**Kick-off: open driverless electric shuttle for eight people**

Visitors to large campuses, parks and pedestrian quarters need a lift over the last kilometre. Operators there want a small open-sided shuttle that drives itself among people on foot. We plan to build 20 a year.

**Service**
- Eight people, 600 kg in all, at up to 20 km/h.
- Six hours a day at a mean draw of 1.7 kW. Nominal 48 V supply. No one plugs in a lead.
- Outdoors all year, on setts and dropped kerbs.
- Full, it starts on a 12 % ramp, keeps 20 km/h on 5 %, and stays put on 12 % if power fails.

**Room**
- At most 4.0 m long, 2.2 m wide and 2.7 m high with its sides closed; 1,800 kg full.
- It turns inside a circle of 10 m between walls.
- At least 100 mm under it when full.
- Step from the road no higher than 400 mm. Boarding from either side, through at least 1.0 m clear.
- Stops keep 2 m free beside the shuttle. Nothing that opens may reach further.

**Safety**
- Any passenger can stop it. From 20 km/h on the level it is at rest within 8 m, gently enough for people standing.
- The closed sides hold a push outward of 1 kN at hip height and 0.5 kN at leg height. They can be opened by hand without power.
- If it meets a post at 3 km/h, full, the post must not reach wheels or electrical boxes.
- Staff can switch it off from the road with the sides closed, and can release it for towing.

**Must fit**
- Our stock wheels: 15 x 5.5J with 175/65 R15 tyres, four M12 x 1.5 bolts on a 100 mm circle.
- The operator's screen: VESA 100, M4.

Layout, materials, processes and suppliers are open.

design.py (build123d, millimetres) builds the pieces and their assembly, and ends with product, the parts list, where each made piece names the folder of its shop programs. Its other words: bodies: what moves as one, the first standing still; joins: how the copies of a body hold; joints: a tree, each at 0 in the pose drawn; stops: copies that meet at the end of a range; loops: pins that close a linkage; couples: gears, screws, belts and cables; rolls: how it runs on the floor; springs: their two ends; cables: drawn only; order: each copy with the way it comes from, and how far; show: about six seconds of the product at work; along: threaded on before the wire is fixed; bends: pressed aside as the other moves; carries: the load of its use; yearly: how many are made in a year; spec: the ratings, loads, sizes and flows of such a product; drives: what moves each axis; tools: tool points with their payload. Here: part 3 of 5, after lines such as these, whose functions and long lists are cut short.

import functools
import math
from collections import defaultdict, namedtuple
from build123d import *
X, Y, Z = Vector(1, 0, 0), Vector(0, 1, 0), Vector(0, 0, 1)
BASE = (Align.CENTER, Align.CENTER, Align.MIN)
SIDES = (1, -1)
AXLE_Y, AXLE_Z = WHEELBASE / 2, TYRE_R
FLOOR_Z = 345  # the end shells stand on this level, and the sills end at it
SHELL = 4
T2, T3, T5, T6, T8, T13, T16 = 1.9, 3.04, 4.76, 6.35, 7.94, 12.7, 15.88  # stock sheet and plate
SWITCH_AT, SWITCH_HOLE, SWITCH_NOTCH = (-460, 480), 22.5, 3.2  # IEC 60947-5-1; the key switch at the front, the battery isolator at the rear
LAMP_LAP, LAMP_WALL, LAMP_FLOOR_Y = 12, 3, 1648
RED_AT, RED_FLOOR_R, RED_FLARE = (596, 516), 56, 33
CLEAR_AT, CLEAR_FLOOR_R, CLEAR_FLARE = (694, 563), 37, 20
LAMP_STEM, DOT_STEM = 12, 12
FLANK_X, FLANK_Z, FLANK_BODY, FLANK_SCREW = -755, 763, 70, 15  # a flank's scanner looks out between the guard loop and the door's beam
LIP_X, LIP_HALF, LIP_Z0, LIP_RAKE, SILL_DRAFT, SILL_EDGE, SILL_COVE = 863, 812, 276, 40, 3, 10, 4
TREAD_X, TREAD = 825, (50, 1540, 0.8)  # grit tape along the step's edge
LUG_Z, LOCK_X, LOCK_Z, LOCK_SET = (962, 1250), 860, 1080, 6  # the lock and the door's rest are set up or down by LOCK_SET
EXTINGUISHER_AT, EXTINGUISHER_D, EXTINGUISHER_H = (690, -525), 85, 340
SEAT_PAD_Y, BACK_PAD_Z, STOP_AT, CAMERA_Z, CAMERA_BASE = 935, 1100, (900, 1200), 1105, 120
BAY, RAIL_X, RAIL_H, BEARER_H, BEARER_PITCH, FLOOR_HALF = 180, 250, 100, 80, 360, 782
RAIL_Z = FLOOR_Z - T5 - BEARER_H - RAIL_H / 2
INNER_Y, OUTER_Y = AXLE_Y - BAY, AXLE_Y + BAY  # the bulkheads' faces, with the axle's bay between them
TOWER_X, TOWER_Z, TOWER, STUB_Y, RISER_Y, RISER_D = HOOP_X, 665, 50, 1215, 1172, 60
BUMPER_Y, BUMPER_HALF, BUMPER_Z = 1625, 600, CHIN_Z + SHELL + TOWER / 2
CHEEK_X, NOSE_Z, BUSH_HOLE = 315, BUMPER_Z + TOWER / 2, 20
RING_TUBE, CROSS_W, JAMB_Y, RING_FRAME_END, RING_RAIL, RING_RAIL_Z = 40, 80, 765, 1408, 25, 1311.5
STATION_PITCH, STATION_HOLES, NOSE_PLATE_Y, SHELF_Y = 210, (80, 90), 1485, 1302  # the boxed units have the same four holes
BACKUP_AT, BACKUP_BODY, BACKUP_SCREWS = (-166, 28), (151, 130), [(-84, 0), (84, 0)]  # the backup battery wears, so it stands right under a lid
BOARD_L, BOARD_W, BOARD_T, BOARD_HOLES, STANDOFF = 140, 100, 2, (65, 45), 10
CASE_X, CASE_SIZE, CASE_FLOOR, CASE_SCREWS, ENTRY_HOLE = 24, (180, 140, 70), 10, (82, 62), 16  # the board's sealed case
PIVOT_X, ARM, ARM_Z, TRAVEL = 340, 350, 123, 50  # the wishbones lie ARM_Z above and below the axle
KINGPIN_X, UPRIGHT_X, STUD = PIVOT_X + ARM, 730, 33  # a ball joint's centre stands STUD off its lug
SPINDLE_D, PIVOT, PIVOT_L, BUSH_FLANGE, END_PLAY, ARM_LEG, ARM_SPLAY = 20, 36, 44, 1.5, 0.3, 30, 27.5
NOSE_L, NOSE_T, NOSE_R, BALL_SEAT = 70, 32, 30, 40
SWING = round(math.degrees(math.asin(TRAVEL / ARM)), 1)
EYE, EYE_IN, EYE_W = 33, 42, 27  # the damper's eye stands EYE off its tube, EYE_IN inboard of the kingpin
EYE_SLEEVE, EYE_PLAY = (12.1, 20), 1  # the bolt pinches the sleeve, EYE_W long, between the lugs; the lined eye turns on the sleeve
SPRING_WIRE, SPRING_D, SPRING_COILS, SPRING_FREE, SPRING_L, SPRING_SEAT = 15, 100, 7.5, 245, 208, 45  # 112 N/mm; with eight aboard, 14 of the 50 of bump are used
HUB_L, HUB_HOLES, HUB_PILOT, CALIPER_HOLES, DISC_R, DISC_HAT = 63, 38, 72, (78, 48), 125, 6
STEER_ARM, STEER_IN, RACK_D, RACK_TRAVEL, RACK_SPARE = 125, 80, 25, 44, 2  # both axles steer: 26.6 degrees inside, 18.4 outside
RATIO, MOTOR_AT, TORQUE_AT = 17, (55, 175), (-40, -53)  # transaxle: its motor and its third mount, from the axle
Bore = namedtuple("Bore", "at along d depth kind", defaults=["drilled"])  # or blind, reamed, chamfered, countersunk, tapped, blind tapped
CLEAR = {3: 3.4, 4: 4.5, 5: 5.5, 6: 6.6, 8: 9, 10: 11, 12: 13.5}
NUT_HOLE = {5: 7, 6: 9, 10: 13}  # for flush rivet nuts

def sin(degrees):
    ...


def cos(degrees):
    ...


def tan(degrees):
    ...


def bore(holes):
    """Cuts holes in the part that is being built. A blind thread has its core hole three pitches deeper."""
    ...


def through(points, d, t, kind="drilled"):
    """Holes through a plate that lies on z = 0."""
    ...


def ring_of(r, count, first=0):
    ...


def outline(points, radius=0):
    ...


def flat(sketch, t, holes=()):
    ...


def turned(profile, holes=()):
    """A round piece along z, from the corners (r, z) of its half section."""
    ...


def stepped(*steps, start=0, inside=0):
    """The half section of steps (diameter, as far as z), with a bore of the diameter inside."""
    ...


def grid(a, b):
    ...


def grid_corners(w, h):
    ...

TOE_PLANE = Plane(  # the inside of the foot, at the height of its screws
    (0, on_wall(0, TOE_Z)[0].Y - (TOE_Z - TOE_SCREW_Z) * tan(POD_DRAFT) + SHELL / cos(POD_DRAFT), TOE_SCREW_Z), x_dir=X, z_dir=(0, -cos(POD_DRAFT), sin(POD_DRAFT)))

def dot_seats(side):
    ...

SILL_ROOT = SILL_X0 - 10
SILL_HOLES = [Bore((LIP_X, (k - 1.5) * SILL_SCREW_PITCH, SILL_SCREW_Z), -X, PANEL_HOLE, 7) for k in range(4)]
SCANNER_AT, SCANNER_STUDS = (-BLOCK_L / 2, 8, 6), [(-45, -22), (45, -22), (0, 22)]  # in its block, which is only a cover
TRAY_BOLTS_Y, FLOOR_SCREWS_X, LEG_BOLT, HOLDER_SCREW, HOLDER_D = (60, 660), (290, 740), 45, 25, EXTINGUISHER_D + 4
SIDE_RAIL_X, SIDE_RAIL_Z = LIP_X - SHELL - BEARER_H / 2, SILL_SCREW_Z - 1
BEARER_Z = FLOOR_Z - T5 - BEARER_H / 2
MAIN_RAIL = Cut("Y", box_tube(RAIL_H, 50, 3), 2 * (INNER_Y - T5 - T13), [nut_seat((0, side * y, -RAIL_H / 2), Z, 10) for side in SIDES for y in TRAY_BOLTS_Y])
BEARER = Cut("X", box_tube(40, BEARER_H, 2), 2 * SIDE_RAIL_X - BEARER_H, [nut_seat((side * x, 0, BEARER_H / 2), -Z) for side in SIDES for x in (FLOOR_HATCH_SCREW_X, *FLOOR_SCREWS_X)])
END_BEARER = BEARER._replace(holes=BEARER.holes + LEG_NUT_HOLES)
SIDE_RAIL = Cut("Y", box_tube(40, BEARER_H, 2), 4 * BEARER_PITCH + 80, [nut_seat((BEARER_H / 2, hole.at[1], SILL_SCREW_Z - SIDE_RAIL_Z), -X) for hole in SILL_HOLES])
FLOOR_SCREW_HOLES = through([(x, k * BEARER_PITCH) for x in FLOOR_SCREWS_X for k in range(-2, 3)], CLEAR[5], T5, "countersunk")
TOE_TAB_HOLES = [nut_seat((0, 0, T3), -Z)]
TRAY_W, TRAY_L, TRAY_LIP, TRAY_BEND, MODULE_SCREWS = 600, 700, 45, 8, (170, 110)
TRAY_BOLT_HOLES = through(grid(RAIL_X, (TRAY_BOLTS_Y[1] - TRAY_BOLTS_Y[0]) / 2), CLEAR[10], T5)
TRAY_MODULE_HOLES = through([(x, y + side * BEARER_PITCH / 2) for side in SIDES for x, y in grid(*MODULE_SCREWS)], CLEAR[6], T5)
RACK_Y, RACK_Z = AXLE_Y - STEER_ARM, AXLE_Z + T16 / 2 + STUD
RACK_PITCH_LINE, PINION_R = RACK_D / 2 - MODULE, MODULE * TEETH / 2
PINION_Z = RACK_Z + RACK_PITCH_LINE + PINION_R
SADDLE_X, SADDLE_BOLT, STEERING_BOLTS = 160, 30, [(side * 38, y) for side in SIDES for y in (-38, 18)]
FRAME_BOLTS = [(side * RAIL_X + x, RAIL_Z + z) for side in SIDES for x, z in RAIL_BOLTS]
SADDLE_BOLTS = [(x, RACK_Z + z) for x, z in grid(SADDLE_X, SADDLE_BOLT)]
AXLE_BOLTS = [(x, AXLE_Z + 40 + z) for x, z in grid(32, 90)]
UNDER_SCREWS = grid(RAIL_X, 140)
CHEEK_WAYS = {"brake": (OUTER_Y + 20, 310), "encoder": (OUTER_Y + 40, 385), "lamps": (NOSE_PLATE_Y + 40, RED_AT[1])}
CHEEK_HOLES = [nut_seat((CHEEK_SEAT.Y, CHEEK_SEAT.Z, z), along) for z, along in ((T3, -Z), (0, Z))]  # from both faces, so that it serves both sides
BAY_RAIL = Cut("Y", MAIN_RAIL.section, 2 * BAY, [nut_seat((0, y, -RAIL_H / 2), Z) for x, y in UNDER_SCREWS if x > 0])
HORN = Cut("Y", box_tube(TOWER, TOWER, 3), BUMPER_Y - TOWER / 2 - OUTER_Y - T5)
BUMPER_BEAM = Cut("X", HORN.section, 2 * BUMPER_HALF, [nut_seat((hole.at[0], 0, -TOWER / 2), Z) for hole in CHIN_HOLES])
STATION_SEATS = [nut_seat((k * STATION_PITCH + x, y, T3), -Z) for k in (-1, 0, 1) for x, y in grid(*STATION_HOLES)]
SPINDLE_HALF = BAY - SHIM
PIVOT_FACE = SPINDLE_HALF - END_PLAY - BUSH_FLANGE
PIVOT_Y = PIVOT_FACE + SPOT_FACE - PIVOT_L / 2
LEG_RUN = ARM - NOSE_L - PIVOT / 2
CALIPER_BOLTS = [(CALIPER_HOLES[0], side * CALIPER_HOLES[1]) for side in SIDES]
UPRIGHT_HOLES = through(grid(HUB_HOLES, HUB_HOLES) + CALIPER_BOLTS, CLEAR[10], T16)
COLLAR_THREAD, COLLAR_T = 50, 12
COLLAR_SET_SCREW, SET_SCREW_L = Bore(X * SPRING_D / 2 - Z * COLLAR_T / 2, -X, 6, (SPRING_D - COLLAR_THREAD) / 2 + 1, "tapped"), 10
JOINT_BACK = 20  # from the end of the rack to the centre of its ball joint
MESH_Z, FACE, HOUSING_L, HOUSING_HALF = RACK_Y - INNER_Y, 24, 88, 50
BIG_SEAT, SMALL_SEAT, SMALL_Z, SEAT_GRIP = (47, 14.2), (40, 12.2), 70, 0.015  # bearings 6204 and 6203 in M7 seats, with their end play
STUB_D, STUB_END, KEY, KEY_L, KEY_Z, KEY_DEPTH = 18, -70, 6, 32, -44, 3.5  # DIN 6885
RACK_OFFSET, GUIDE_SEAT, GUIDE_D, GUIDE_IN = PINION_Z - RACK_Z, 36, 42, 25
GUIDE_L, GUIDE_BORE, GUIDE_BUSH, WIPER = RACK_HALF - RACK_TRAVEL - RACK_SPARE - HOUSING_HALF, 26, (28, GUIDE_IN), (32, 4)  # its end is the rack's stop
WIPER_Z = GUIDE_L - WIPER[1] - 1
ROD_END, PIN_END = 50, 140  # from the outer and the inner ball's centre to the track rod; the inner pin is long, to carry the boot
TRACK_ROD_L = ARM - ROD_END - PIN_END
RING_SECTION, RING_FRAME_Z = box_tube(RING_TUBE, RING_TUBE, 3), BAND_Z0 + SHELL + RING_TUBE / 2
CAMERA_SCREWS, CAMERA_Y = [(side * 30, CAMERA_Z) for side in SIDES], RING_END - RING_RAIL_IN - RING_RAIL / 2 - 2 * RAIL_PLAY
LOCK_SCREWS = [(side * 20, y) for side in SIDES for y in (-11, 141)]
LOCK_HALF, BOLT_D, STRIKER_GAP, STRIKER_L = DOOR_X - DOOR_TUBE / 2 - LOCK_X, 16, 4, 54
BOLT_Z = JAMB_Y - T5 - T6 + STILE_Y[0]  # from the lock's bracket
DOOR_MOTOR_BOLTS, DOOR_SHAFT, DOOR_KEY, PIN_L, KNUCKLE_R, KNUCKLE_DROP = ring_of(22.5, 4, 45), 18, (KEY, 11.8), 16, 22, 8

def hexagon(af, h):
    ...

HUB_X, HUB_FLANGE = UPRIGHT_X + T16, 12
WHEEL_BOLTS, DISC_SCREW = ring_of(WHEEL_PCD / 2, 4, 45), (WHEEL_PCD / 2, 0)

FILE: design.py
def make_hub_housing():
    with BuildPart() as housing:
        add(flat(outline(grid_corners(100, 100), 12), 11))
        add(turned(stepped((HUB_PILOT, 0), (80, HUB_L - 15), start=-12)))
        bore([Bore((0, 0, -12), Z, 50, HUB_L)] + through(grid(HUB_HOLES, HUB_HOLES), 10, 11))
    return housing.part


def make_hub():
    section = stepped((49.8, HUB_L - 14.8), (60, HUB_L - HUB_FLANGE), (130, HUB_L), (56, HUB_L + 15), start=-6, inside=24)
    return turned(section, [Bore((0, 0, HUB_L + 15), -Z, 44, 15), *[Bore((*point, HUB_L), -Z, d, HUB_FLANGE) for point, d in [*[(p, 12) for p in WHEEL_BOLTS], (DISC_SCREW, 5)]]])


DISC_IN, DISC_T = 30, 12  # from the hub's face to the back of the friction ring


def make_brake_disc():
    section = [(28.1, 0), (67, 0), (67, -DISC_IN), (DISC_R, -DISC_IN), (DISC_R, DISC_T - DISC_IN), (73, DISC_T - DISC_IN), (73, DISC_HAT), (28.1, DISC_HAT)]
    return turned(section, through(WHEEL_BOLTS, 13, DISC_HAT) + through([DISC_SCREW], CLEAR[5], DISC_HAT, "countersunk"))


def make_caliper():
    with BuildPart() as caliper:
        add(flat(outline([(64, -60), (120, -60), (120, 60), (64, 60)], 12), 11, through(CALIPER_BOLTS, 10, 11)))
        with BuildSketch(Plane.XY.offset(11)):
            add(outline([(88, -52), (146, -52), (146, 52), (88, 52)], (6, 26, 26, 6)))
        extrude(amount=HUB_L - 11)
        with Locations((0, 0, HUB_L - DISC_IN - 0.4)):
            Cylinder(DISC_R + 2, DISC_T + 0.8, align=BASE, mode=Mode.SUBTRACT)
    return caliper.part


# ---------------------------------------------------------------- bought: ball joints and damper
def socket(body, ball, mouth, opening):
    """The body with a ball's seat at its origin, open toward the direction mouth."""
    with BuildPart() as housing:
        add(body)
        Sphere(ball / 2 + 0.05, mode=Mode.SUBTRACT)
        with Locations(Plane((0, 0, 0), z_dir=mouth)):
            Cone(0.3 * ball, 0.3 * ball + 30 * tan(opening), 30, align=BASE, mode=Mode.SUBTRACT)
    return housing.part


def ball_stud(ball, *steps, start):
    with BuildPart() as stud:
        add(turned(stepped(*steps, start=start)))
        Sphere(ball / 2)
    return stud.part


BALL_STUD_L = STUD + T16 + 22


def make_ball_joint():
    return socket(turned(stepped((46, -NOSE_T / 2), (BALL_SEAT + 0.05, NOSE_T / 2 + 2), start=-NOSE_T / 2 - 3)), 27, -Z, 18)


def make_ball_stud():
    return ball_stud(27, (16, 2 - STUD - T16), (15.98, -STUD), (22, 4 - STUD), (16, 0), start=-BALL_STUD_L)


def make_rod_end():
    with BuildPart() as body:
        add(turned(stepped((BALL_SEAT, 18), start=-16)))
        add(Rot(0, -90, 0) * turned(stepped((18, 36), (12, ROD_END + 22))))
    return socket(body.part, 27, -Z, 18)


def make_rack_joint():
    with BuildPart() as body:
        add(turned(stepped((14, -JOINT_BACK), (30, -10), (34, 8), start=-JOINT_BACK - 18)))
        with Locations((0, 0, -JOINT_BACK)):
            add(hexagon(36, 10))
    return socket(body.part, 24, Z, 22)


def make_rack_joint_pin():
    return ball_stud(24, (13, PIN_END - 14), (12, PIN_END + 22), start=0)


DAMPER_LOW = Vector(KINGPIN_X - EYE_IN, AXLE_Y, AXLE_Z + ARM_Z + NOSE_T / 2 + EYE)
DAMPER_TOP = Vector(TOWER_X + TOWER / 2 + EYE, AXLE_Y, TOWER_Z)
DAMPER_L, DAMPER_TUBE, DAMPER_ROD = (DAMPER_TOP - DAMPER_LOW).length, 175, 18


def damper_stroke(swing):
    pivot = Vector(PIVOT_X, AXLE_Y, AXLE_Z + ARM_Z)
    return (DAMPER_TOP - pivot - (DAMPER_LOW - pivot).rotate(Axis.Y, -swing)).length - DAMPER_L


def with_eye(body, z):
    with BuildPart() as piece:
        add(body)
        with Locations(Plane((0, 0, z), z_dir=Y)):
            Cylinder(16, EYE_W - 2 * EYE_PLAY)
            Cylinder(EYE_SLEEVE[1] / 2 + 0.03, EYE_W, mode=Mode.SUBTRACT)
    return piece.part


def make_damper_body():
    with BuildPart() as body:
        add(with_eye(turned(stepped((22, 24), (COLLAR_THREAD, 85), (46, DAMPER_TUBE), start=11)), 0))
        with Locations((0, 0, 90 + damper_stroke(SWING))):
            Cylinder(18.1, damper_stroke(-SWING) - damper_stroke(SWING) + 14, align=BASE, mode=Mode.SUBTRACT)
            Cylinder(DAMPER_ROD / 2 + 0.05, DAMPER_TUBE, align=BASE, mode=Mode.SUBTRACT)
    return body.part


def make_damper_rod():
    seat = SPRING_SEAT + SPRING_L
    return with_eye(turned(stepped((36, 104), (DAMPER_ROD, seat - 6), (SPRING_D - 2 * SPRING_WIRE - 2, seat), (SPRING_D, seat + 6), (22, DAMPER_L - 11), start=90)), DAMPER_L)


# ---------------------------------------------------------------- bought: drives
WORM_CASE = 78
STEERING_MOTOR_HOLES = through(STEERING_BOLTS, CLEAR[8], WORM_CASE)


def make_steering_motor():
    with BuildPart() as case:
        add(flat(outline([(-50, -50), (50, -50), (50, 72), (-50, 72)], 14), WORM_CASE, STEERING_MOTOR_HOLES))
        with Locations(Plane((50, 42, 48), z_dir=X)):
            add(turned(stepped((60, 14), (90, 160), (56, 185))))
        with Locations((0, 0, WORM_CASE)):
            Cylinder(28, 18, align=BASE)  # absolute encoder
        with Locations((0, 0, 39)):
            Cylinder(36, 22.4, mode=Mode.SUBTRACT)
        bore([Bore((0, 0, 0), Z, 35.2, 76)])
    return case.part


def make_steering_motor_output():
    with BuildPart() as sleeve:
        add(turned(stepped((35, 28), (71, 50), (35, 75.8), start=0.5, inside=STUB_D)))
        Box(STUB_D / 2 + KEY - KEY_DEPTH + 0.3, KEY + 0.04, 80, align=(Align.MIN, Align.CENTER, Align.MIN), mode=Mode.SUBTRACT)
    return sleeve.part


# The traction drive is drawn along z, about the axle: x points to the shuttle's end, y up.
CASE_HALF, TUBE_END, MOTOR_R, MOTOR_L, BRAKE_L, SPLINE = 50, 280, 85, 200, 66, 26
GEAR_W, CROWN_R, BRAKE_R = 10, 77, 82.5
INPUT_R = math.hypot(*MOTOR_AT) - CROWN_R - 0.5
MOTOR_BOLTS, BRAKE_BOLTS = ring_of(100, 4, 45), ring_of(72.5, 3, 90)


def make_transaxle():
    with BuildPart() as case:
        with BuildSketch():
            Circle(84)
            with Locations(MOTOR_AT):
                Circle(INPUT_R + 8)
            with Locations((BAY - 1, 40)):
                Rectangle(2, 220)
            make_hull()
        extrude(amount=CASE_HALF, both=True)
        Cylinder(30, 2 * TUBE_END)
        with Locations((*MOTOR_AT, CASE_HALF - 14)):
            Cylinder(110, 14, align=BASE)
        with Locations((0, 0, -GEAR_W - 0.2)):
            Cylinder(CROWN_R + 0.3, 2 * GEAR_W + 0.4, align=BASE, mode=Mode.SUBTRACT)
            with Locations(MOTOR_AT):
                Cylinder(INPUT_R + 0.3, 2 * GEAR_W + 0.4, align=BASE, mode=Mode.SUBTRACT)
        bore([Bore((0, 0, TUBE_END), -Z, 40.2, 2 * TUBE_END), Bore((*MOTOR_AT, CASE_HALF), -Z, 34.2, 90)])
        bore([Bore((MOTOR_AT[0] + x, MOTOR_AT[1] + y, CASE_HALF), -Z, 8, 14) for x, y in MOTOR_BOLTS])
        bore([Bore((BAY, z - AXLE_Z, x), -X, 10, 20) for x, z in AXLE_BOLTS] + [Bore((*TORQUE_AT, -CASE_HALF), Z, 12, 20)])
    return case.part


def make_transaxle_output():
    return turned(stepped((2 * CROWN_R, GEAR_W), (40, TUBE_END), start=0.2), [Bore((0, 0, TUBE_END), -Z, SPLINE, 50)])


def make_transaxle_input():
    return turned(stepped((34, -CASE_HALF - GEAR_W), (2 * INPUT_R, GEAR_W - CASE_HALF), (34, -1), start=-89.8), [Bore((0, 0, -1), -Z, 20, 40)])


def make_traction_stator():
    fins = [step for k in range(5) for step in ((2 * MOTOR_R - 14, 36 + 26 * k), (2 * MOTOR_R, 49 + 26 * k))]
    section = stepped((220, 10), *fins, (2 * MOTOR_R - 14, 166), (2 * MOTOR_R, MOTOR_L))[:-1] + [(15.1, MOTOR_L), (15.1, MOTOR_L - 22), (50.5, MOTOR_L - 22), (50.5, 22), (15.1, 22), (15.1, 0)]
    with BuildPart() as stator:
        add(turned(section[1:]))
        with Locations((0, MOTOR_R + 3, MOTOR_L / 2)):
            Box(70, 26, 90)  # terminals and the encoder's plug
        bore(through(MOTOR_BOLTS, CLEAR[8], 10) + [Bore((x, y, MOTOR_L), -Z, 8, 16) for x, y in BRAKE_BOLTS])
    return stator.part


def make_traction_rotor():
    return turned(stepped((20, 0), (30, 22.5), (100, MOTOR_L - 22.5), (30, MOTOR_L), (20, MOTOR_L + 26), start=-36))


def make_parking_brake():
    with BuildPart() as brake:
        add(turned([(62, 0), (BRAKE_R, 0), (BRAKE_R, BRAKE_L), (0, BRAKE_L), (0, 28), (19, 28), (19, 14.3), (62, 14.3)], through(BRAKE_BOLTS, CLEAR[8], BRAKE_L)))
        with Locations(Plane((0, 0, 20), z_dir=(-cos(25), sin(25), 0))):
            add(turned(stepped((10, 165), (22, 200), start=BRAKE_R - 2)))  # the release for towing, reached by the cabin's hatch
    return brake.part


def make_parking_brake_disc():
    return turned(stepped((122, 14), (36, 26), start=0.3, inside=20))


def joint_bell(steps, start, opening):
    """A constant-velocity joint's bell, its centre at the origin and its mouth toward -z."""
    return socket(turned(stepped(*steps, start=start)), 44, -Z, opening)


def make_inner_joint():
    return joint_bell([(76, 40), (44, PIVOT_X - TUBE_END), (SPLINE, PIVOT_X - TUBE_END + 45)], -22, 22)


def make_outer_joint():
    face = HUB_X - KINGPIN_X
    return joint_bell([(72, 28), (56, 37), (44, face - 6), (24, face + HUB_L - 2), (20, face + HUB_L + 13)], -16, 36)


def make_half_shaft():
    boot = [(52, 48), (40, 58), (46, 68), (34, 80), (38, 90), (28, 104)]
    section = [(0, 0), (12, 0), (12, 42), *[(d / 2, z) for d, z in boot], (12, 104)]
    with BuildPart() as shaft:
        add(turned(section + [(r, ARM - z) for r, z in section[::-1]]))
        with Locations((0, 0, 0), (0, 0, ARM)):
            Sphere(22)
    return shaft.part


DOOR_MOTOR_L, DOOR_KEY_L, DOOR_KEY_Z = 228, 22, -T13 - KNUCKLE_DROP - T16 / 2
DOOR_SHAFT_L = DOOR_KEY_L / 2 + 1.5 - DOOR_KEY_Z


def make_door_motor():
    holes = [Bore((0, 0, -3), Z, DOOR_SHAFT + 0.1, 33), Bore((0, 0, 20.8), Z, 36.2, 9.2), *[Bore((x, y, 0), Z, 5, 10) for x, y in DOOR_MOTOR_BOLTS]]
    return turned(stepped((26, 0), (62, 115), (56, DOOR_MOTOR_L - 25), (44, DOOR_MOTOR_L), start=-3), holes)


def make_door_motor_shaft():
    with BuildPart() as shaft:
        add(turned(stepped((DOOR_SHAFT - 0.02, 20), (36, 29.8), start=-DOOR_SHAFT_L)))
        with BuildSketch(Plane.YZ.offset(DOOR_SHAFT / 2)):
            with Locations((0, DOOR_KEY_Z)):
                SlotOverall(DOOR_KEY_L, KEY - 0.03, rotation=90)  # P9
        extrude(amount=-KEY_DEPTH, mode=Mode.SUBTRACT)
    return shaft.part


# The lock is drawn as it hangs on its bracket: y up from its underside, z out of the bracket.
LOCK_L, LOCK_FLANGE, BOLT_OUT, BOLT_STROKE, WASHER_T = 130, 6, 18, 20, 1.6
LOCK_PLANE = Plane((-LOCK_X, JAMB_Y - T5, LOCK_Z), x_dir=X, z_dir=-Y)  # the bracket's seat on the jamb
BOLT_PLANE, PLUNGER = Plane((0, 0, BOLT_Z), z_dir=Y), (30, 40, 80)


def make_door_lock():
    d, low, high = PLUNGER
    with BuildPart() as lock:
        add(flat(outline([(-30, -22), (30, -22), (30, LOCK_L + 22), (-30, LOCK_L + 22)], 4), LOCK_FLANGE, through(LOCK_SCREWS, CLEAR[6], LOCK_FLANGE)))
        Box(2 * LOCK_HALF, LOCK_L, BOLT_Z + 22, align=(Align.CENTER, Align.MIN, Align.MIN))
        add(BOLT_PLANE * turned(stepped((BOLT_D + 0.2, low), (d + 0.4, high + BOLT_STROKE), (10.2, LOCK_L))), mode=Mode.SUBTRACT)
    return lock.part


def make_door_lock_bolt():
    d, low, high = PLUNGER
    tip = [(0, -BOLT_OUT), (BOLT_D / 2 - 3, -BOLT_OUT), (BOLT_D / 2, 3 - BOLT_OUT)]
    return turned(tip + stepped((BOLT_D, low), (d, high), (10, LOCK_L + 15), (28, LOCK_L + 27))[2:])  # its knob opens the door by hand


# ---------------------------------------------------------------- bought: supply and electronics
MODULE_SIZE, UNIT_FLANGE, UNIT_BODY, COIL_T = (420, 290, 150), 3, (144, 164), 24
SOCKET_D, SOCKET_H, SOCKET_PITCH = 24, 12, 28


def rounded_box(w, d, h, r):
    return flat(outline(grid_corners(w, d), r), h)


def make_battery_module():
    w, d, h = MODULE_SIZE
    with BuildPart() as module:
        add(rounded_box(w, d, h, 10))
        with Locations([(170, end * 60, h) for end in SIDES]):
            Cylinder(12, 10, align=BASE)  # terminals
        with Locations((-170, 0, h)):
            Box(30, 40, 10, align=BASE)  # the cell monitor's plug
        bore([Bore((x, y, 0), Z, 6, 12) for x, y in grid(*MODULE_SCREWS)])
    return module.part


Unit = namedtuple("Unit", "h sockets fins body holes", defaults=[0, UNIT_BODY, grid(*STATION_HOLES)])
NARROW_BODY = (70, UNIT_BODY[1])

UNITS = {
    "Contactor box": Unit(110, 22), "Inverter": Unit(85, 9, 9), "Charger": Unit(120, 3, 9), "Converter": Unit(55, 5, 7), "Brake actuator": Unit(95, 6, body=NARROW_BODY),
    "Computer": Unit(80, 8, 11), "Router": Unit(40, 2), "Inertial unit": Unit(40, 1, body=NARROW_BODY), "Ethernet switch": Unit(45, 8),
    "Backup battery": Unit(100, 5, body=BACKUP_BODY, holes=BACKUP_SCREWS),
}


def sockets(unit):
    """One keyed, sealed socket for each lead, in rows on the unit's top."""
    w, d = unit.body
    across = w // SOCKET_PITCH
    return [Vector((k % across - (across - 1) / 2) * SOCKET_PITCH, 16 - d / 2 + k // across * SOCKET_PITCH, unit.h) for k in range(unit.sockets)]


def unit_flange(d, holes):
    half_w, half_d = max(holes)
    return flat(outline(grid_corners(2 * half_w + 16, max(2 * half_d, d) + 16), 8), UNIT_FLANGE, through(holes, CLEAR[5], UNIT_FLANGE))


def make_unit(name):
    unit = UNITS[name]
    w, d = unit.body
    with BuildPart() as case:
        add(unit_flange(d, unit.holes))
        add(rounded_box(w, d, unit.h, 8))
        with Locations(sockets(unit)):
            Cylinder(SOCKET_D / 2, SOCKET_H, align=BASE)
        if unit.fins:
            start, stop = sockets(unit)[-1].Y + 22, d / 2 - 10
            with Locations((0, (start + stop) / 2, unit.h)), GridLocations((w - 24) / (unit.fins - 1), 0, unit.fins, 1):
                Box(4, stop - start, 12, align=BASE)
    return case.part


def make_board_case():
    w, d, h = CASE_SIZE
    with BuildPart() as case:
        add(unit_flange(d, grid(*STATION_HOLES)))
        add(rounded_box(w, d, h, 8))
        with BuildSketch(Plane.XY.offset(h)):
            RectangleRounded(w - 8, d - 8, 4)
            with Locations(grid(*CASE_SCREWS)):
                Circle(7, mode=Mode.SUBTRACT)
        extrude(amount=UNIT_FLANGE - h, mode=Mode.SUBTRACT)
        with Locations(grid(*BOARD_HOLES)):
            Cylinder(4, CASE_FLOOR, align=BASE)
        bore([Bore((x, y, CASE_FLOOR), -Z, 3, 8) for x, y in grid(*BOARD_HOLES)] + [Bore((x, y, h), -Z, 4, 10) for x, y in grid(*CASE_SCREWS)])
    return case.part


def make_sounder():
    return turned([(0, 0), (20, 0), (20, 22), (45, 28), (45, 52), (40, 56), (0, 56)], [Bore((0, 0, 0), Z, 10, 18)])


def make_brake_actuator():
    with BuildPart() as actuator:
        add(make_unit("Brake actuator"))
        with Locations(Plane((38, -70, UNIT_FLANGE + 36), z_dir=Y)):
            Cylinder(32, 140, align=BASE)  # motor
        with Locations((0, 35, UNITS["Brake actuator"].h)):
            add(turned(stepped((56, 45), (36, 57))))  # reservoir
    return actuator.part


def make_charging_coil():
    with BuildPart() as coil:
        add(flat(outline(grid_corners(2 * RAIL_X + 50, 2 * BAY - 20), 20), T3, through(UNDER_SCREWS, 6, T3)))
        with Locations((0, 0, T3 - COIL_T)):
            add(rounded_box(2 * RAIL_X - 40, 2 * BAY - 30, COIL_T, 60))
    return coil.part


SCANNER, STUD_L, NUT_H = (140, 86, 86), 80, 5.2


def make_scanner():
    with BuildPart() as scanner:
        add(rounded_box(*SCANNER, 6))
        with Locations((0, SCANNER[1] / 2, 52)):
            Box(SCANNER[0] - 24, 2, 50, mode=Mode.SUBTRACT)  # its lens
        bore([Bore((x, y, SCANNER[2]), -Z, 6, 12) for x, y in SCANNER_STUDS])
    return scanner.part


FLANK_TOP = 45
FLANK_THREADS = [Bore((side * FLANK_SCREW, FLANK_BODY / 2, 0), -Y, 5, 10) for side in SIDES]


def make_flank_scanner():
    """Drawn about the height of its screws. Its head hangs through a grommet in the tub's floor."""
    head, beam, foot = RISER_D - 6, FLANK_Z - RING_FRAME_Z, 5 - RING_TUBE / 2
    with BuildPart() as scanner:
        with Locations((0, 0, foot)):
            add(rounded_box(FLANK_BODY, FLANK_BODY, FLANK_TOP - foot, 6))
        add(turned(stepped((head, beam - 9), (head - 3, beam + 9), (head, foot), start=beam - 14)))  # the waist is its window
        bore(FLANK_THREADS)
    return scanner.part


def make_stereo_camera():
    with BuildPart() as camera:
        add(rounded_box(CAMERA_BASE + 44, 44, 40, 12))
        with Locations([(k * CAMERA_BASE / 2, 0, 40) for k in (-1, 0, 1)]):
            Cylinder(15, 14, align=BASE)  # the pair, and the colour camera between them
        bore([Bore((x, 0, 0), Z, 5, 10) for x, z in CAMERA_SCREWS])
    return camera.part


VESA_THREADS, GLAND = [Bore((x, y, 0), Z, 4, 9) for x, y in grid(50, 50)], (BUSH_HOLE - 1, 14)  # the lead leaves by a gland, through the lid


def make_touch_screen():
    with BuildPart() as screen:
        extrude(Plane.YZ * outline([(-90, 0), (90, 0), (90, 85), (75, 92), (-90, 18)], 4), 135, both=True)
        add(turned(stepped((GLAND[0], 0), start=-GLAND[1])))
        bore(VESA_THREADS)
    return screen.part


def make_antenna():
    return turned([(0, -GLAND[1]), (GLAND[0] / 2, -GLAND[1]), (GLAND[0] / 2, 0), (80, 0), (80, 12), (66, 24), (30, 30), (0, 30)], VESA_THREADS)


def make_stop_button():
    return turned([(0, -47), (10, -47), (10, -13), (11, -13), (11, 0), (14.75, 0), (14.75, 11), (9, 11), (9, 20), (20, 20), (20, 30), (16, 36), (9, 39), (0, 39)])


# The two switches are drawn with z = 0 on the cabin's side of the wall.
SWITCH_NECK, KEY_SWITCH_L, ISOLATOR_L, TERMINAL_X, TERMINAL_D, TERMINAL_Z = 22, 47, 50, 19, 24, -66
SPINDLE_SQUARE, SPINDLE_TOP, HANDLE_Z, HANDLE_WEB = 8, 24, 11, 3


def switch_body(profile):
    """With the lug that the hole's notch keeps from turning."""
    with BuildPart() as body:
        add(turned(profile))
        with Locations((0, SWITCH_HOLE / 2, -SHELL)):
            Cylinder(SWITCH_NOTCH / 2 - 0.1, SHELL, align=BASE)
    return body.part


def make_key_switch():
    with BuildPart() as switch:
        add(switch_body(stepped((20, -13), (SWITCH_NECK, 0), (30, 9), (19, 14), start=-KEY_SWITCH_L)))
        with Locations((0, 0, 14)):
            Box(2, 9, 16, mode=Mode.SUBTRACT)  # for the key, which the operator keeps
    return switch.part


def make_isolator():
    with BuildPart() as isolator:
        add(switch_body(stepped((68, -SHELL), (SWITCH_NECK, HANDLE_Z - 1), start=-ISOLATOR_L)))
        Box(SPINDLE_SQUARE, SPINDLE_SQUARE, SPINDLE_TOP, align=BASE)
        with Locations([(side * TERMINAL_X, 0, TERMINAL_Z) for side in SIDES]):
            Cylinder(TERMINAL_D / 2, -2 * (TERMINAL_Z + ISOLATOR_L))  # the terminals in their boots
        bore([Bore((0, 0, SPINDLE_TOP), -Z, 4, 9)])
    return isolator.part


def make_isolator_handle():
    with BuildPart() as handle:
        with BuildSketch(Plane.XY.offset(HANDLE_Z)):
            Circle(14)
            SlotOverall(70, 14, rotation=90)
        extrude(amount=SPINDLE_TOP + HANDLE_WEB - HANDLE_Z)
        Box(SPINDLE_SQUARE + 0.1, SPINDLE_SQUARE + 0.1, SPINDLE_TOP, align=BASE, mode=Mode.SUBTRACT)
        bore(through([(0, 0)], CLEAR[4], SPINDLE_TOP + HANDLE_WEB))
    return handle.part


# ---------------------------------------------------------------- bought: lamps and extinguisher
RED_RING, RED_LENS, CLEAR_RING, CLEAR_LENS, DOT_D, STEM_L = 110, 80, 70, 54, 22, 14


def make_lamp_bezel(ring, lens, h):
    return turned([(0, -STEM_L), (LAMP_STEM / 2, -STEM_L), (LAMP_STEM / 2, 0), (ring / 2, 0), (ring / 2, h - 5), (ring / 2 - 4, h), (lens / 2 + 3, h), (lens / 2, h - 4), (0, h - 4)])


def make_lens(d, z, rise, stem=0):
    with BuildPart() as lens:
        with BuildSketch(Plane.XZ):
            with BuildLine():
                Polyline((0, z + rise), *([(0, z - STEM_L), (stem / 2, z - STEM_L), (stem / 2, z)] if stem else [(0, z)]), (d / 2, z), (d / 2, z + rise / 3))
                TangentArc((0, z + rise), (d / 2, z + rise / 3), tangent=(1, 0))
            make_face()
        revolve(axis=Axis.Z)
    return lens.part


def make_extinguisher():
    with BuildPart() as bottle:
        Cylinder(EXTINGUISHER_D / 2, EXTINGUISHER_H - 70, align=BASE)
        fillet(bottle.edges().sort_by(Axis.Z)[-1], 32)
        add(turned(stepped((30, EXTINGUISHER_H - 25))))
        extrude(Plane.YZ.offset(-9) * outline([(-30, EXTINGUISHER_H - 45), (70, EXTINGUISHER_H - 50), (15, EXTINGUISHER_H - 28), (70, EXTINGUISHER_H), (-18, EXTINGUISHER_H - 16)]), 18, X)
    return bottle.part


HOLDER_HOLES = through([(side * HOLDER_SCREW, 0) for side in SIDES], CLEAR[5], T5, "countersunk")


def make_extinguisher_holder():
    r = EXTINGUISHER_D / 2
    return turned([(0, 0), (HOLDER_D / 2, 0), (HOLDER_D / 2, 45), (r, 45), (r, T5), (0, T5)], HOLDER_HOLES)


# ================================================================ where each copy goes, and in which order
PLACES, BODIES = defaultdict(list), defaultdict(list, frame=[])
JOINS, JOINTS, STOPS, LOOPS, COUPLES, SPRINGS, BENDS, DRIVES, WHEELS, ORDER, CABLES = ([] for _ in range(11))
FREE_SOCKETS = {}
ENDS = {"front": Location(), "rear": Rot(0, 0, 180)}
FLOORS = ["Floor-1", "Floor-2", "Floor hatch-1"]  # right, left, middle
DRIVEN_WHEEL = "rear right wheel"  # the left one follows it through the differential


def facing(origin, z, x=None):
    return Plane(origin, x_dir=x, z_dir=z).location


def spot(place, point=(0, 0, 0)):
    return [round(v, 3) + 0.0 for v in (place * Pos(Vector(point))).position]


def way(place, direction):
    return [round(v, 5) + 0.0 for v in (place * Pos(Vector(direction))).position - place.position]


def put(name, place, body="frame"):
    PLACES[name].append(place)
    BODIES[body].append(f"{name}-{len(PLACES[name])}")
    return BODIES[body][-1]


def listed(copies):
    return [copies] if isinstance(copies, str) else list(copies)


def join(kind, these, those):
    JOINS.extend([a, b, kind] for a in listed(these) for b in listed(those))


def bring(copies, place, direction, travel):
    return [{"put": listed(copies), "from": way(place, direction), "travel": travel}]


def group(name, first, *steps):
    """What is built aside, to be brought as one."""
    ORDER.append({"group": name, "steps": [{"put": listed(first)}, *[step for run in steps for step in run]]})
    return "@" + name


def fit(name, place, seats, body="frame", travel=45, held=None):
    """One fastener on each seat (a point, and the way it goes in), and the steps that bring them."""
    runs = defaultdict(list)
    for at, along, *_ in seats:
        copy = put(name, place * facing(at, -Vector(along)), body)
        runs[tuple(way(place, -Vector(along)))].append(copy)
        if held:
            join(held[0], copy, held[1])
    return [{"put": copies, "from": list(direction), "travel": travel} for direction, copies in runs.items()]


def flush_nuts(pieces, holes, body="frame", long=False):
    """Sets a rivet nut in each seat of these copies; a wall of over 3 takes the long kind."""
    steps = []
    for copy in listed(pieces):
        name, number = copy.rsplit("-", 1)
        for d, seat in NUT_HOLE.items():
            seats = [hole for hole in holes if (hole.kind, hole.d) == ("chamfered", seat)]
            steps += fit(f"{'Long' if long else 'Flush'} rivet nut M{d}", PLACES[name][int(number) - 1], seats, body, 25, ("crimp", copy))
    return steps


def far_ends(holes):
    return [(Vector(hole.at) + Vector(hole.along) * hole.depth, -Vector(hole.along)) for hole in holes]


def joint(name, kind, on, place, axis, at=(0, 0, 0), moves=None, **more):
    JOINTS.append({"name": name, "type": kind, "on": on, "moves": moves or name, "at": spot(place, at), "axis": way(place, axis), **more})


def centre_frame():
    """MIG welded in a jig."""
    here = Location()
    rails = {put("Main rail", place): place for place in (Pos(side * RAIL_X, 0, RAIL_Z) for side in SIDES)}
    bearers = {put("End bearer" if abs(k) == 2 else "Bearer", Pos(0, k * BEARER_PITCH, BEARER_Z)): k for k in range(-2, 3)}
    join("weld", rails, bearers)
    first, *others = bearers
    ORDER.extend([{"put": [first]}, *bring(rails, here, -Z, 30), *bring(others, here, Z, 30)])
    for end in ENDS.values():
        side_rail = put("Side rail", end * Pos(SIDE_RAIL_X, 0, SIDE_RAIL_Z))
        join("weld", side_rail, bearers)
        ORDER.extend(bring(side_rail, end, X, 30) + flush_nuts(side_rail, SIDE_RAIL.holes))
        for rail, place in rails.items():
            plate = put("Rail plate", place * end * facing((0, INNER_Y - T5, 0), -Y, X))
            join("weld", plate, rail)
            tab = put("Toe tab", Pos(place.position.X, 0, 0) * end * TOE_PLANE.location * Pos(0, 0, -T3))
            join("weld", tab, rail)
            ORDER.extend(bring(plate, end, Y, 30) + bring(tab, end, Z, 30) + flush_nuts(tab, TOE_TAB_HOLES, long=True))
    ORDER.extend(flush_nuts(rails, MAIN_RAIL.holes))
    for bearer, k in bearers.items():
        ORDER.extend(flush_nuts(bearer, (END_BEARER if abs(k) == 2 else BEARER).holes))


def damper_lugs(place, foot, out, on, body="frame"):
    lugs = [put("Damper lug", place * facing(Vector(foot) + Y * k * EYE_W / 2, Y * k, out.cross(Y * k)), body) for k in SIDES]
    join("weld", lugs, on)
    return bring(lugs, place, out, 20)


def subframe(name, end):
    """MIG welded in a jig."""
    inner = put("Inner bulkhead", end * facing((0, INNER_Y, 0), -Y, X))
    outer = put("Outer bulkhead", end * facing((0, OUTER_Y + T5, 0), -Y, X))
    rails = [put("Bay rail", end * Pos(side * RAIL_X, AXLE_Y, RAIL_Z)) for side in SIDES]
    towers = [put("Tower tube", end * Pos(side * TOWER_X, AXLE_Y, TOWER_Z)) for side in SIDES]
    horns = [put("Horn", end * Pos(side * RAIL_X, OUTER_Y + T5 + HORN.length / 2, BUMPER_Z)) for side in SIDES]
    bumper = put("Bumper beam", end * Pos(0, BUMPER_Y, BUMPER_Z))
    plate = put("Nose plate", end * Pos(0, NOSE_PLATE_Y, NOSE_Z))
    cheeks = [put("Cheek", end * facing((side * (CHEEK_X + T3 / 2) - T3 / 2, 0, 0), X, Y)) for side in SIDES]
    join("weld", rails + towers, [inner, outer])
    join("weld", horns + cheeks, [outer, bumper, plate])
    steps = bring(rails + towers, end, Y, 30) + bring(outer, end, Y, 30) + bring(horns, end, Y, 30) + bring(bumper, end, Y, 30)
    steps += bring(plate, end, Z, 30) + bring(cheeks, end, Z, 60)
    for side, tower in zip(SIDES, towers):
        stub = put("Ring stub", end * Pos(side * TOWER_X, STUB_Y, TOWER_Z + TOWER / 2))
        join("weld", stub, tower)
        steps += bring(stub, end, Z, 20) + damper_lugs(end, (side * (TOWER_X + TOWER / 2), AXLE_Y, TOWER_Z), X * side, tower)
    if name == "rear":
        foot = Vector(0, AXLE_Y + TORQUE_AT[0], AXLE_Z + TORQUE_AT[1] - EYE)
        tube, lug = put("Torque tube", end * Pos(foot - Z * TOWER / 2)), put("Torque lug", end * facing(foot - X * CASE_HALF, -X, -Y))
        join("weld", tube, [*rails, lug])
        steps += bring(tube, end, -Z, 80) + bring(lug, end, Z, 20)
    steps += flush_nuts(rails, BAY_RAIL.holes) + flush_nuts(bumper, BUMPER_BEAM.holes) + flush_nuts(plate, STATION_SEATS, long=True)
    for side, cheek, seat in zip(SIDES, cheeks, CHEEK_HOLES):
        steps += flush_nuts(cheek, [seat], long=True)
        steps += fit("Cable bush", end, [((side * (CHEEK_X + T3), y, z), -X * side) for y, z in CHEEK_WAYS.values()], travel=20, held=("press", cheek))
    return group(f"{name} subframe", inner, steps)


def steering_gear(name, end):
    rack, pinion = f"{name} rack", f"{name} steering"
    axis = end * facing((0, INNER_Y, PINION_Z), Y, -X)
    shaft = end * facing((0, INNER_Y, PINION_Z), Y, -Z)
    housing = put("Rack housing", axis)
    small = [put("Small bearing, outer ring", axis * Pos(0, 0, SMALL_Z)), put("Small bearing, inner ring", axis * Pos(0, 0, SMALL_Z), pinion)]
    big = [put("Big bearing, outer ring", axis * Pos(0, 0, 0.1)), put("Big bearing, inner ring", axis * Pos(0, 0, 0.1), pinion)]
    gear, bar = put("Pinion", shaft, pinion), put("Rack", end * facing((0, RACK_Y, RACK_Z), X, Z), rack)
    key = put("Pinion key", shaft * facing((STUB_D / 2 - KEY_DEPTH, 0, KEY_Z), X, Z), pinion)
    cap = put("Sealing cap", axis * Pos(0, 0, HOUSING_L))
    join("press", [small[0], big[0], cap], housing)
    join("press", [small[1], big[1], key], gear)
    steps, wipers, guides = bring(small, end, -Y, 100), [], []
    for side in SIDES:
        place = end * facing((side * HOUSING_HALF, RACK_Y, RACK_Z), X * side)
        guide, wiper = put("Rack guide", place), put("Rack wiper", place * Pos(0, 0, WIPER_Z))
        bushes = [put("Rack bush", place * Pos(0, 0, z)) for z in (-GUIDE_IN, WIPER_Z - GUIDE_BUSH[1])]
        join("press", guide, [*bushes, wiper])
        join("glue", guide, housing)  # retaining compound: a press fit would close the inner bush
        lined = group(f"{corner_name(name, side)} rack guide", guide, bring(bushes[0], place, -Z, 30), bring(bushes[1], place, Z, 40))
        saddle = put("Guide saddle", end * facing((side * (SADDLE_X - T16 / 2), INNER_Y, RACK_Z), X * side, -Z * side))
        steps += bring(lined, place, Z, 40) + bring(saddle, place, Z, 50)
        wipers += bring(wiper, place, Z, 75)
        guides.append(guide)
    steps += bring(bar, end, X, 520) + wipers + bring(gear, end, -Y, 100) + bring(big, end, -Y, 100) + bring(key, end, -Z, 15) + bring(cap, end, Y, 15)
    unit = group(f"{name} steering gear", housing, steps)
    back = end * facing((0, INNER_Y - T5, PINION_Z), -Y, X)  # the motor and its screws face the cabin's hatch
    motor = [put("Steering motor", back), put("Steering motor output", back * Rot(0, 0, -90), pinion)]
    turn = math.degrees(RACK_TRAVEL / PINION_R)
    joint(pinion, "hinge", "frame", shaft, Z, range=[-turn, turn])
    joint(rack, "slide", "frame", end, X, (0, RACK_Y, RACK_Z), range=[-RACK_TRAVEL, RACK_TRAVEL])
    COUPLES.append({"follows": rack, "drive": pinion, "ratio": -math.radians(PINION_R), "between": [bar, gear]})
    join("press", motor[1], gear)  # a light fit; the key drives
    DRIVES.append({"joint": pinion, "by": motor, "rated": 66, "peak": 114, "speed": 165, "brake": True})
    return guides, (
        bring(unit, end, Y, 90) + fit("Screw M8x20, thread lock", end, [((x, INNER_Y - T5, z), Y) for x, z in SADDLE_BOLTS])
        + bring(motor, end, -Y, 90) + fit("Screw M8x100, thread lock", back, STEERING_MOTOR_HOLES, travel=110)
    )


def traction_drive(end):
    axle = end * facing((0, AXLE_Y, AXLE_Z), X, Y)
    motor = axle * Pos(*MOTOR_AT, CASE_HALF)
    tail = motor * Pos(0, 0, MOTOR_L)
    gearbox = [put("Transaxle", axle), put("Transaxle input", motor, "rotor")]
    gearbox += [put("Transaxle output", end * facing((0, AXLE_Y, AXLE_Z), X * side), f"{corner_name('rear', side)} output") for side in SIDES]
    machine = [put("Traction stator", motor), put("Traction rotor", motor, "rotor")]
    brake = [put("Parking brake", tail), put("Parking brake disc", tail, "rotor")]
    join("press", machine[1], [gearbox[1], brake[1]])
    joint("rotor", "hinge", "frame", motor, Z)
    left, right = (f"{corner_name('rear', side)} output" for side in SIDES)
    COUPLES.append({"follows": "rotor", "drive": right, "ratio": RATIO, "between": [gearbox[1], gearbox[3]], "unit": True})
    COUPLES.append({"follows": left, "drive": right, "ratio": 1, "between": gearbox[2:], "unit": True})  # the differential, as when running straight
    DRIVES.append({"joint": DRIVEN_WHEEL, "by": machine, "rated": 360, "peak": 970, "speed": 1044, "brake": True})  # both rear wheels together
    unit = group(
        "traction drive", gearbox, bring(machine, motor, Z, 60), fit("Screw M8x20, thread lock", motor, through(MOTOR_BOLTS, 8, 10)),
        bring(brake, tail, Z, 40), fit("Screw M8x80, thread lock", tail, through(BRAKE_BOLTS, 8, BRAKE_L), travel=90),
    )
    mounts = fit("Screw M10x20, thread lock", end, [((x, OUTER_Y + T5, z), -Y) for x, z in AXLE_BOLTS])
    return bring(unit, end, Z, 520) + mounts + fit("Screw M12x25, thread lock", axle, [((*TORQUE_AT, -CASE_HALF - T6), Z)])


def corner_name(name, side):
    return f"{name} {'right' if (side > 0) == (name == 'front') else 'left'}"


def wishbone(name, place, upright, upper):
    """TIG welded in a jig, then reamed. Its ball stud points down z."""
    nose = put("Wishbone nose", place * Pos(ARM, 0, 0), name)
    tube = put("Pivot tube", place * facing((0, 0, 0), Y, Z), name)
    steps, blocks, fittings = [], [], []
    for half in (place, place * Rot(180, 0, 0)):
        leg = put("Wishbone leg", half * Pos((PIVOT + LEG_RUN) / 2, PIVOT_Y - LEG_RUN * tan(ARM_SPLAY) / 2, 0) * Rot(0, 0, -ARM_SPLAY), name)
        block = put("Pivot block", half * facing((0, PIVOT_Y, 0), Y, X), name)
        join("weld", leg, [nose, block])
        steps += bring(leg, half, -X, 20)
        blocks.append(block)
        fittings += fit("Wishbone bush", half, [((0, PIVOT_FACE, 0), -Y)], name, held=("press", block))
    join("weld", tube, blocks)
    steps += bring(blocks[0], place, -X, 20) + bring(tube, place, -X, 40) + bring(blocks[1], place, -Y, 20)
    if upper:
        steps += damper_lugs(place, (ARM - EYE_IN, 0, NOSE_T / 2), Z, nose, name)
    ball = [put("Ball joint", place * Pos(ARM, 0, 0), name), put("Ball stud", place * Pos(ARM, 0, 0), upright)]
    join("press", ball[0], nose)
    spindle = put("Spindle", place * facing((0, 0, 0), Y))
    unit = group(name, nose, steps, fittings, bring(ball, place, -Z, 50), bring(spindle, place, Y, 2 * BAY + 10))
    return bring(unit, place, Z, 60) + fit("Ball stud nut", place, [((ARM, 0, -STUD - T16), Z)], upright, 24)


def track_rod(name, place, rack, guide, upright):
    """Drawn from the rack's ball along x, with z up."""
    along, back = place * facing((0, 0, 0), X), place * facing((ARM, 0, 0), -X)
    rod = put("Track rod", along * Pos(0, 0, PIN_END + TRACK_ROD_L / 2), name)
    inner = [put("Rack joint", along, rack), put("Rack joint pin", along, name)]
    outer = [put("Rod end", place * Pos(ARM, 0, 0), name), put("Rod end stud", place * Pos(ARM, 0, 0), upright)]
    boot = put("Rack boot", place * facing((-JOINT_BACK - RACK_TRAVEL - RACK_SPARE, 0, 0), X, -Z))
    join("clamp", boot, guide)
    steps = []
    for label, ball, seat, reach, first in (("inner", inner, along, PIN_END, bring(boot, along, Z, 260)), ("outer", outer, back, ROD_END, [])):
        nut = put("Thin nut", seat * Pos(0, 0, reach - 6), name)
        steps += bring(group(f"{name}, {label} end", ball, first, bring(nut, seat, Z, 35)), seat, -Z, 30)
    BENDS.append([boot, inner[1]])  # it folds, stretches and bends with the pin
    joint(name, "ball", rack, place, X, range={"tilt": [-9, 9], "lean": [-9, 9], "turn": [-5, 5]})
    LOOPS.append({"type": "ball", "between": [name, upright], "at": spot(place, (ARM, 0, 0)), "axis": [0, 0, 1]})
    return bring(group(name, rod, steps), place, Z, 45) + fit("Ball stud nut", place, [((ARM, 0, -STUD - T16), Z)], upright, 24)


def coil_over(name, end, side, arm):
    low, top = (Vector(side * p.X, p.Y, p.Z) for p in (DAMPER_LOW, DAMPER_TOP))
    line = (top - low).normalized()
    place = end * facing(low, line, Y.cross(line))
    damper, eyes = [put("Damper body", place, name), put("Damper rod", place, f"{name} rod")], ((low, arm), (top, "frame"))
    sleeves = [put("Damper sleeve", end * facing(eye - Y * EYE_W / 2, Y), body) for eye, body in eyes]
    seat = place * Pos(0, 0, SPRING_SEAT)
    spring, collar = put("Spring", seat), put("Spring collar", seat, name)
    lock = fit("Set screw, thread lock", seat, [(COLLAR_SET_SCREW.at + COLLAR_SET_SCREW.along * (COLLAR_SET_SCREW.depth - SET_SCREW_L - 1), COLLAR_SET_SCREW.along)], name)
    joint(name, "hinge", arm, place, Y, range=[-2.7, 2.7])  # what the wheel's full travel turns it by
    stroke = [damper_stroke(SWING), damper_stroke(-SWING)]
    joint(f"{name} rod", "slide", name, place, Z, (0, 0, DAMPER_TUBE), range=stroke)
    STOPS.extend({"joint": f"{name} rod", "at": at, "between": damper} for at in stroke)
    LOOPS.append({"between": [f"{name} rod", "frame"], "at": spot(end, top), "axis": [0, 1, 0]})
    SPRINGS.append({"copy": spring, "from": [name, spot(seat)], "to": [f"{name} rod", spot(seat, (0, 0, SPRING_L))]})
    steps = bring(group(name, damper + sleeves, bring(spring, place, -Z, 280), bring(collar, place, -Z, 80), lock), place, X * side, 60)
    for eye, body in eyes:  # tightened to 120 N m, they hold a 3 g bump by friction
        fork = Y * (EYE_W / 2 + T6)
        steps += fit("Damper bolt", end, [(eye - fork, Y)], body, 65) + fit("Damper nut", end, [(eye + fork, -Y)], body, 25)
    return steps


def corner(end_name, end, side, guide):
    """Built on the bench and slid in between the bulkheads. At the front left and the rear right it lies upside down."""
    name = corner_name(end_name, side)
    upright, wheel = f"{name} upright", f"{name} wheel"
    place = end * Pos(0, AXLE_Y, AXLE_Z) * Rot(0, 90 - 90 * side, 0)
    back = place * facing((UPRIGHT_X, 0, 0), X, Y)
    plate = put("Upright", back, upright)
    lugs = [put("Ball lug", place * Pos(UPRIGHT_X, 0, k * (ARM_Z - STUD - T16 / 2) - T16 / 2), upright) for k in SIDES]
    lugs.append(put("Steering lug", place * Pos(UPRIGHT_X, 0, -T16 / 2), upright))
    join("weld", lugs, plate)  # MIG, then reamed
    front = back * Pos(0, 0, T16)
    spun = front * Rot(0, 0, 45)
    face = spun * Pos(0, 0, HUB_L)
    hub = [put("Hub housing", front, upright), put("Hub", spun, wheel)]
    steps = bring(lugs, place, -X, 20) + bring(hub, place, X, 30) + fit("Screw M10x30, thread lock", back, far_ends(UPRIGHT_HOLES[:4]), upright)
    steps += bring(put("Brake disc", face, wheel), place, X, 50) + fit("Sunk screw M5x12", face, through([DISC_SCREW], 5, DISC_HAT), wheel)
    steps += bring(put("Caliper", front, upright), place, Y, 80) + fit("Screw M10x30, thread lock", back, far_ends(UPRIGHT_HOLES[4:]), upright)
    arms = {}
    for k in SIDES:
        arm = arms[k * side] = f"{name} {'upper' if k == side else 'lower'} wishbone"
        steps += wishbone(arm, place * Pos(PIVOT_X, 0, k * ARM_Z) * Rot(90 - 90 * k, 0, 0), upright, k == side)
        held = {} if k == side else {"holds_by": "load"}  # the road moves it, against the coil-over
        joint(arm, "hinge", "frame", end, -Y * side, (side * PIVOT_X, AXLE_Y, AXLE_Z + k * side * ARM_Z), range=[-SWING, SWING], **held)
    joint(f"{name} kingpin", "ball", arms[-1], end, Z, (side * KINGPIN_X, AXLE_Y, AXLE_Z - ARM_Z), upright, range={"tilt": [-10, 10], "lean": [-10, 10], "turn": [-28, 28]})
    LOOPS.append({"type": "ball", "between": [arms[1], upright], "at": spot(end, (side * KINGPIN_X, AXLE_Y, AXLE_Z + ARM_Z)), "axis": [0, 0, 1]})
    joint(wheel, "hinge", upright, Pos(spot(front)), -X)
    if end_name == "rear":
        steps += half_shaft(name, place, face, hub[1])
    steps += track_rod(f"{name} track rod", end * Pos(side * (PIVOT_X - STEER_IN), RACK_Y, RACK_Z) * Rot(0, 0, 90 - 90 * side), f"{end_name} rack", guide, upright)
    steps = bring(group(f"{name} corner", plate, steps), place, X, 120)
    steps += bring([put("Shim", place * facing((PIVOT_X, y, z), Y * math.copysign(1, y))) for y, z in grid(SPINDLE_HALF, ARM_Z)], place, X, 60)
    steps += fit("Screw M12x25, thread lock", place, [((PIVOT_X, y, z), -Y * math.copysign(1, y)) for y, z in grid(BAY + T5, ARM_Z)])
    return steps + coil_over(f"{name} damper", end, side, arms[1]), (wheel, face)


def half_shaft(name, place, face, hub):
    output, shaft, wheel = f"{name} output", f"{name} half shaft", f"{name} wheel"
    inner = put("Inner joint", place * facing((PIVOT_X, 0, 0), -X), output)
    bar = put("Half shaft", place * facing((PIVOT_X, 0, 0), X), shaft)
    outer = put("Outer joint", place * facing((KINGPIN_X, 0, 0), X), wheel)
    join("press", inner, BODIES[output][0])
    join("press", outer, hub)
    joint(output, "hinge", "frame", Pos(spot(place, (TUBE_END, 0, 0))), -X)
    joint(shaft, "ball", output, place, X, (PIVOT_X, 0, 0), range={"tilt": [-12, 12], "lean": [-12, 12], "turn": [-1, 1]})
    LOOPS.append({"type": "ball", "between": [shaft, wheel], "at": spot(place, (KINGPIN_X, 0, 0)), "axis": [1, 0, 0]})
    (follows, first), (drive, second) = [(output, inner), (wheel, outer)][::1 if wheel == DRIVEN_WHEEL else -1]
    COUPLES.append({"follows": follows, "drive": drive, "ratio": 1, "between": [first, second]})  # the shaft's two ball-and-cage joints
    return bring([inner, bar, outer], place, -X, 140) + fit("Hub nut", face, [((0, 0, 0), -Z)], wheel)


def station(end_name, name, place, path=(Z * 30,), travel=45):
    FREE_SOCKETS[end_name, name] = [Vector(spot(place, seat + Z * SOCKET_H)) for seat in sockets(UNITS[name])]
    step = {"put": [put(name, place)], "path": [way(place, move) for move in path]}
    return [step, *fit("Screw M5x16, nylon patch", place, through(UNITS[name].holes, 5, UNIT_FLANGE), travel=travel)]


NOSE_UNITS = {"front": ("Converter", "Brake actuator", "Charger"), "rear": ("Contactor box", "Inverter", "Brake actuator")}
SHELF_UNITS = {"front": (None, None, "Ethernet switch"), "rear": ("Router", "Computer", "Inertial unit")}
SOUNDER_AT = Vector(AXLE_BOLTS[0][0], OUTER_Y, AXLE_BOLTS[0][1])  # in a hole that takes the transaxle at the rear


def axle_module(name, end):
    first, (guides, steps), hubs = subframe(name, end), steering_gear(name, end), []
    if name == "rear":
        steps += traction_drive(end)
    else:
        steps += bring(put("Sounder", facing(SOUNDER_AT, -Y)), end, -Y, 30) + fit("Screw M10x20, thread lock", end, [(SOUNDER_AT + Y * T5, -Y)])
    for side, guide in zip(SIDES, guides):
        more, hub = corner(name, end, side, guide)
        steps += more
        hubs.append(hub)
    ORDER.extend(bring(group(f"{name} axle module", first, steps), end, Y, 200))
    ORDER.extend(fit("Screw M10x20, thread lock", end, [((x, INNER_Y, z), -Y) for x, z in FRAME_BOLTS], travel=30))
    for k, unit in enumerate(NOSE_UNITS[name], -1):
        ORDER.extend(station(name, unit, end * Pos(k * STATION_PITCH, NOSE_PLATE_Y, NOSE_Z + T3)))
    under = end * Pos(0, AXLE_Y, RAIL_Z - RAIL_H / 2 - T3)
    ORDER.extend(bring(put("Charging coil" if name == "front" else "Skid plate", under), end, -Z, 30) + fit("Panel screw, nylon patch", under, far_ends(through(UNDER_SCREWS, 5, T3)), travel=20))
    return hubs


def battery(name, end):
    place = Pos(0, spot(end, (0, sum(TRAY_BOLTS_Y) / 2, 0))[1], RAIL_Z - RAIL_H / 2 - T5)
    modules = [put("Battery module", place * Pos(0, side * BEARER_PITCH / 2, T5)) for side in SIDES]
    unit = group(f"{name} battery", put("Battery tray", place), bring(modules, place, Z, 60), fit("Screw M6x12, thread lock", place, far_ends(TRAY_MODULE_HOLES)))
    ORDER.extend(bring(unit, place, -Z, 170) + fit("Screw M10x20, thread lock", place, far_ends(TRAY_BOLT_HOLES)))


def floor_plate(name, mat_name, end, holes):
    place = end * Pos(0, 0, FLOOR_Z - T5)
    plate, mat = put(name, place), put(mat_name, place * Pos(0, 0, T5))
    join("glue", mat, plate)
    ORDER.extend(bring(plate, end, Z, 30) + fit("Sunk screw M5x16", place, holes) + bring(mat, end, Z, 30))


def floor_and_sill(name, end):
    floor_plate("Floor", "Right mat" if name == "front" else "Left mat", end, FLOOR_SCREW_HOLES)
    sill = put("Sill", end)
    tread = put("Step tread", end * Pos(TREAD_X, 0, FLOOR_Z - (TREAD_X - SILL_ROOT) * tan(SILL_DRAFT)) * Rot(0, SILL_DRAFT, 0))
    join("glue", tread, sill)
    ORDER.extend(bring(sill, end, X, 100) + fit("Panel screw, nylon patch", end, SILL_HOLES) + bring(tread, end, Z, 20))


def lamp_cluster(name, end, side):
    panel = put(f"{'Right' if side > 0 else 'Left'} lamp panel", end)
    steps = []
    for (x, z), colour in ((RED_AT, "Red"), (CLEAR_AT, "Clear")):
        place = end * facing((side * x, LAMP_FLOOR_Y, z), Y)
        lamp = [put(f"{colour} lamp", place), put(f"{colour} lens", place)]
        join("glue", lamp[0], [lamp[1], panel])  # sealed by its maker, and bedded in sealant, which locks its nut too
        steps += bring(lamp, end, Y, 100) + fit("Thin nut", place, [((0, 0, -LAMP_WALL), Z)])
    steps += fit("Marker lamp", end, [(point, -normal) for point, normal in dot_seats(side)], held=("glue", panel))
    return panel, group(f"{corner_name(name, side)} lamps", panel, steps)


def master_switch(name, place):
    """Each is reached from the road, through a guard loop, with the doors shut."""
    if name == "front":
        return bring(put("Key switch", place), place, Z, 60) + fit("Switch nut", place, [((0, 0, -SHELL), Z)], travel=55)
    steps = bring(put("Isolator", place), place, -Z, 40) + fit("Switch nut", place, [((0, 0, 0), -Z)], travel=30)
    return steps + bring(put("Isolator handle", place), place, Z, 20) + fit("Screw M4x10, nylon patch", place, [((0, 0, SPINDLE_TOP + HANDLE_WEB), -Z)])
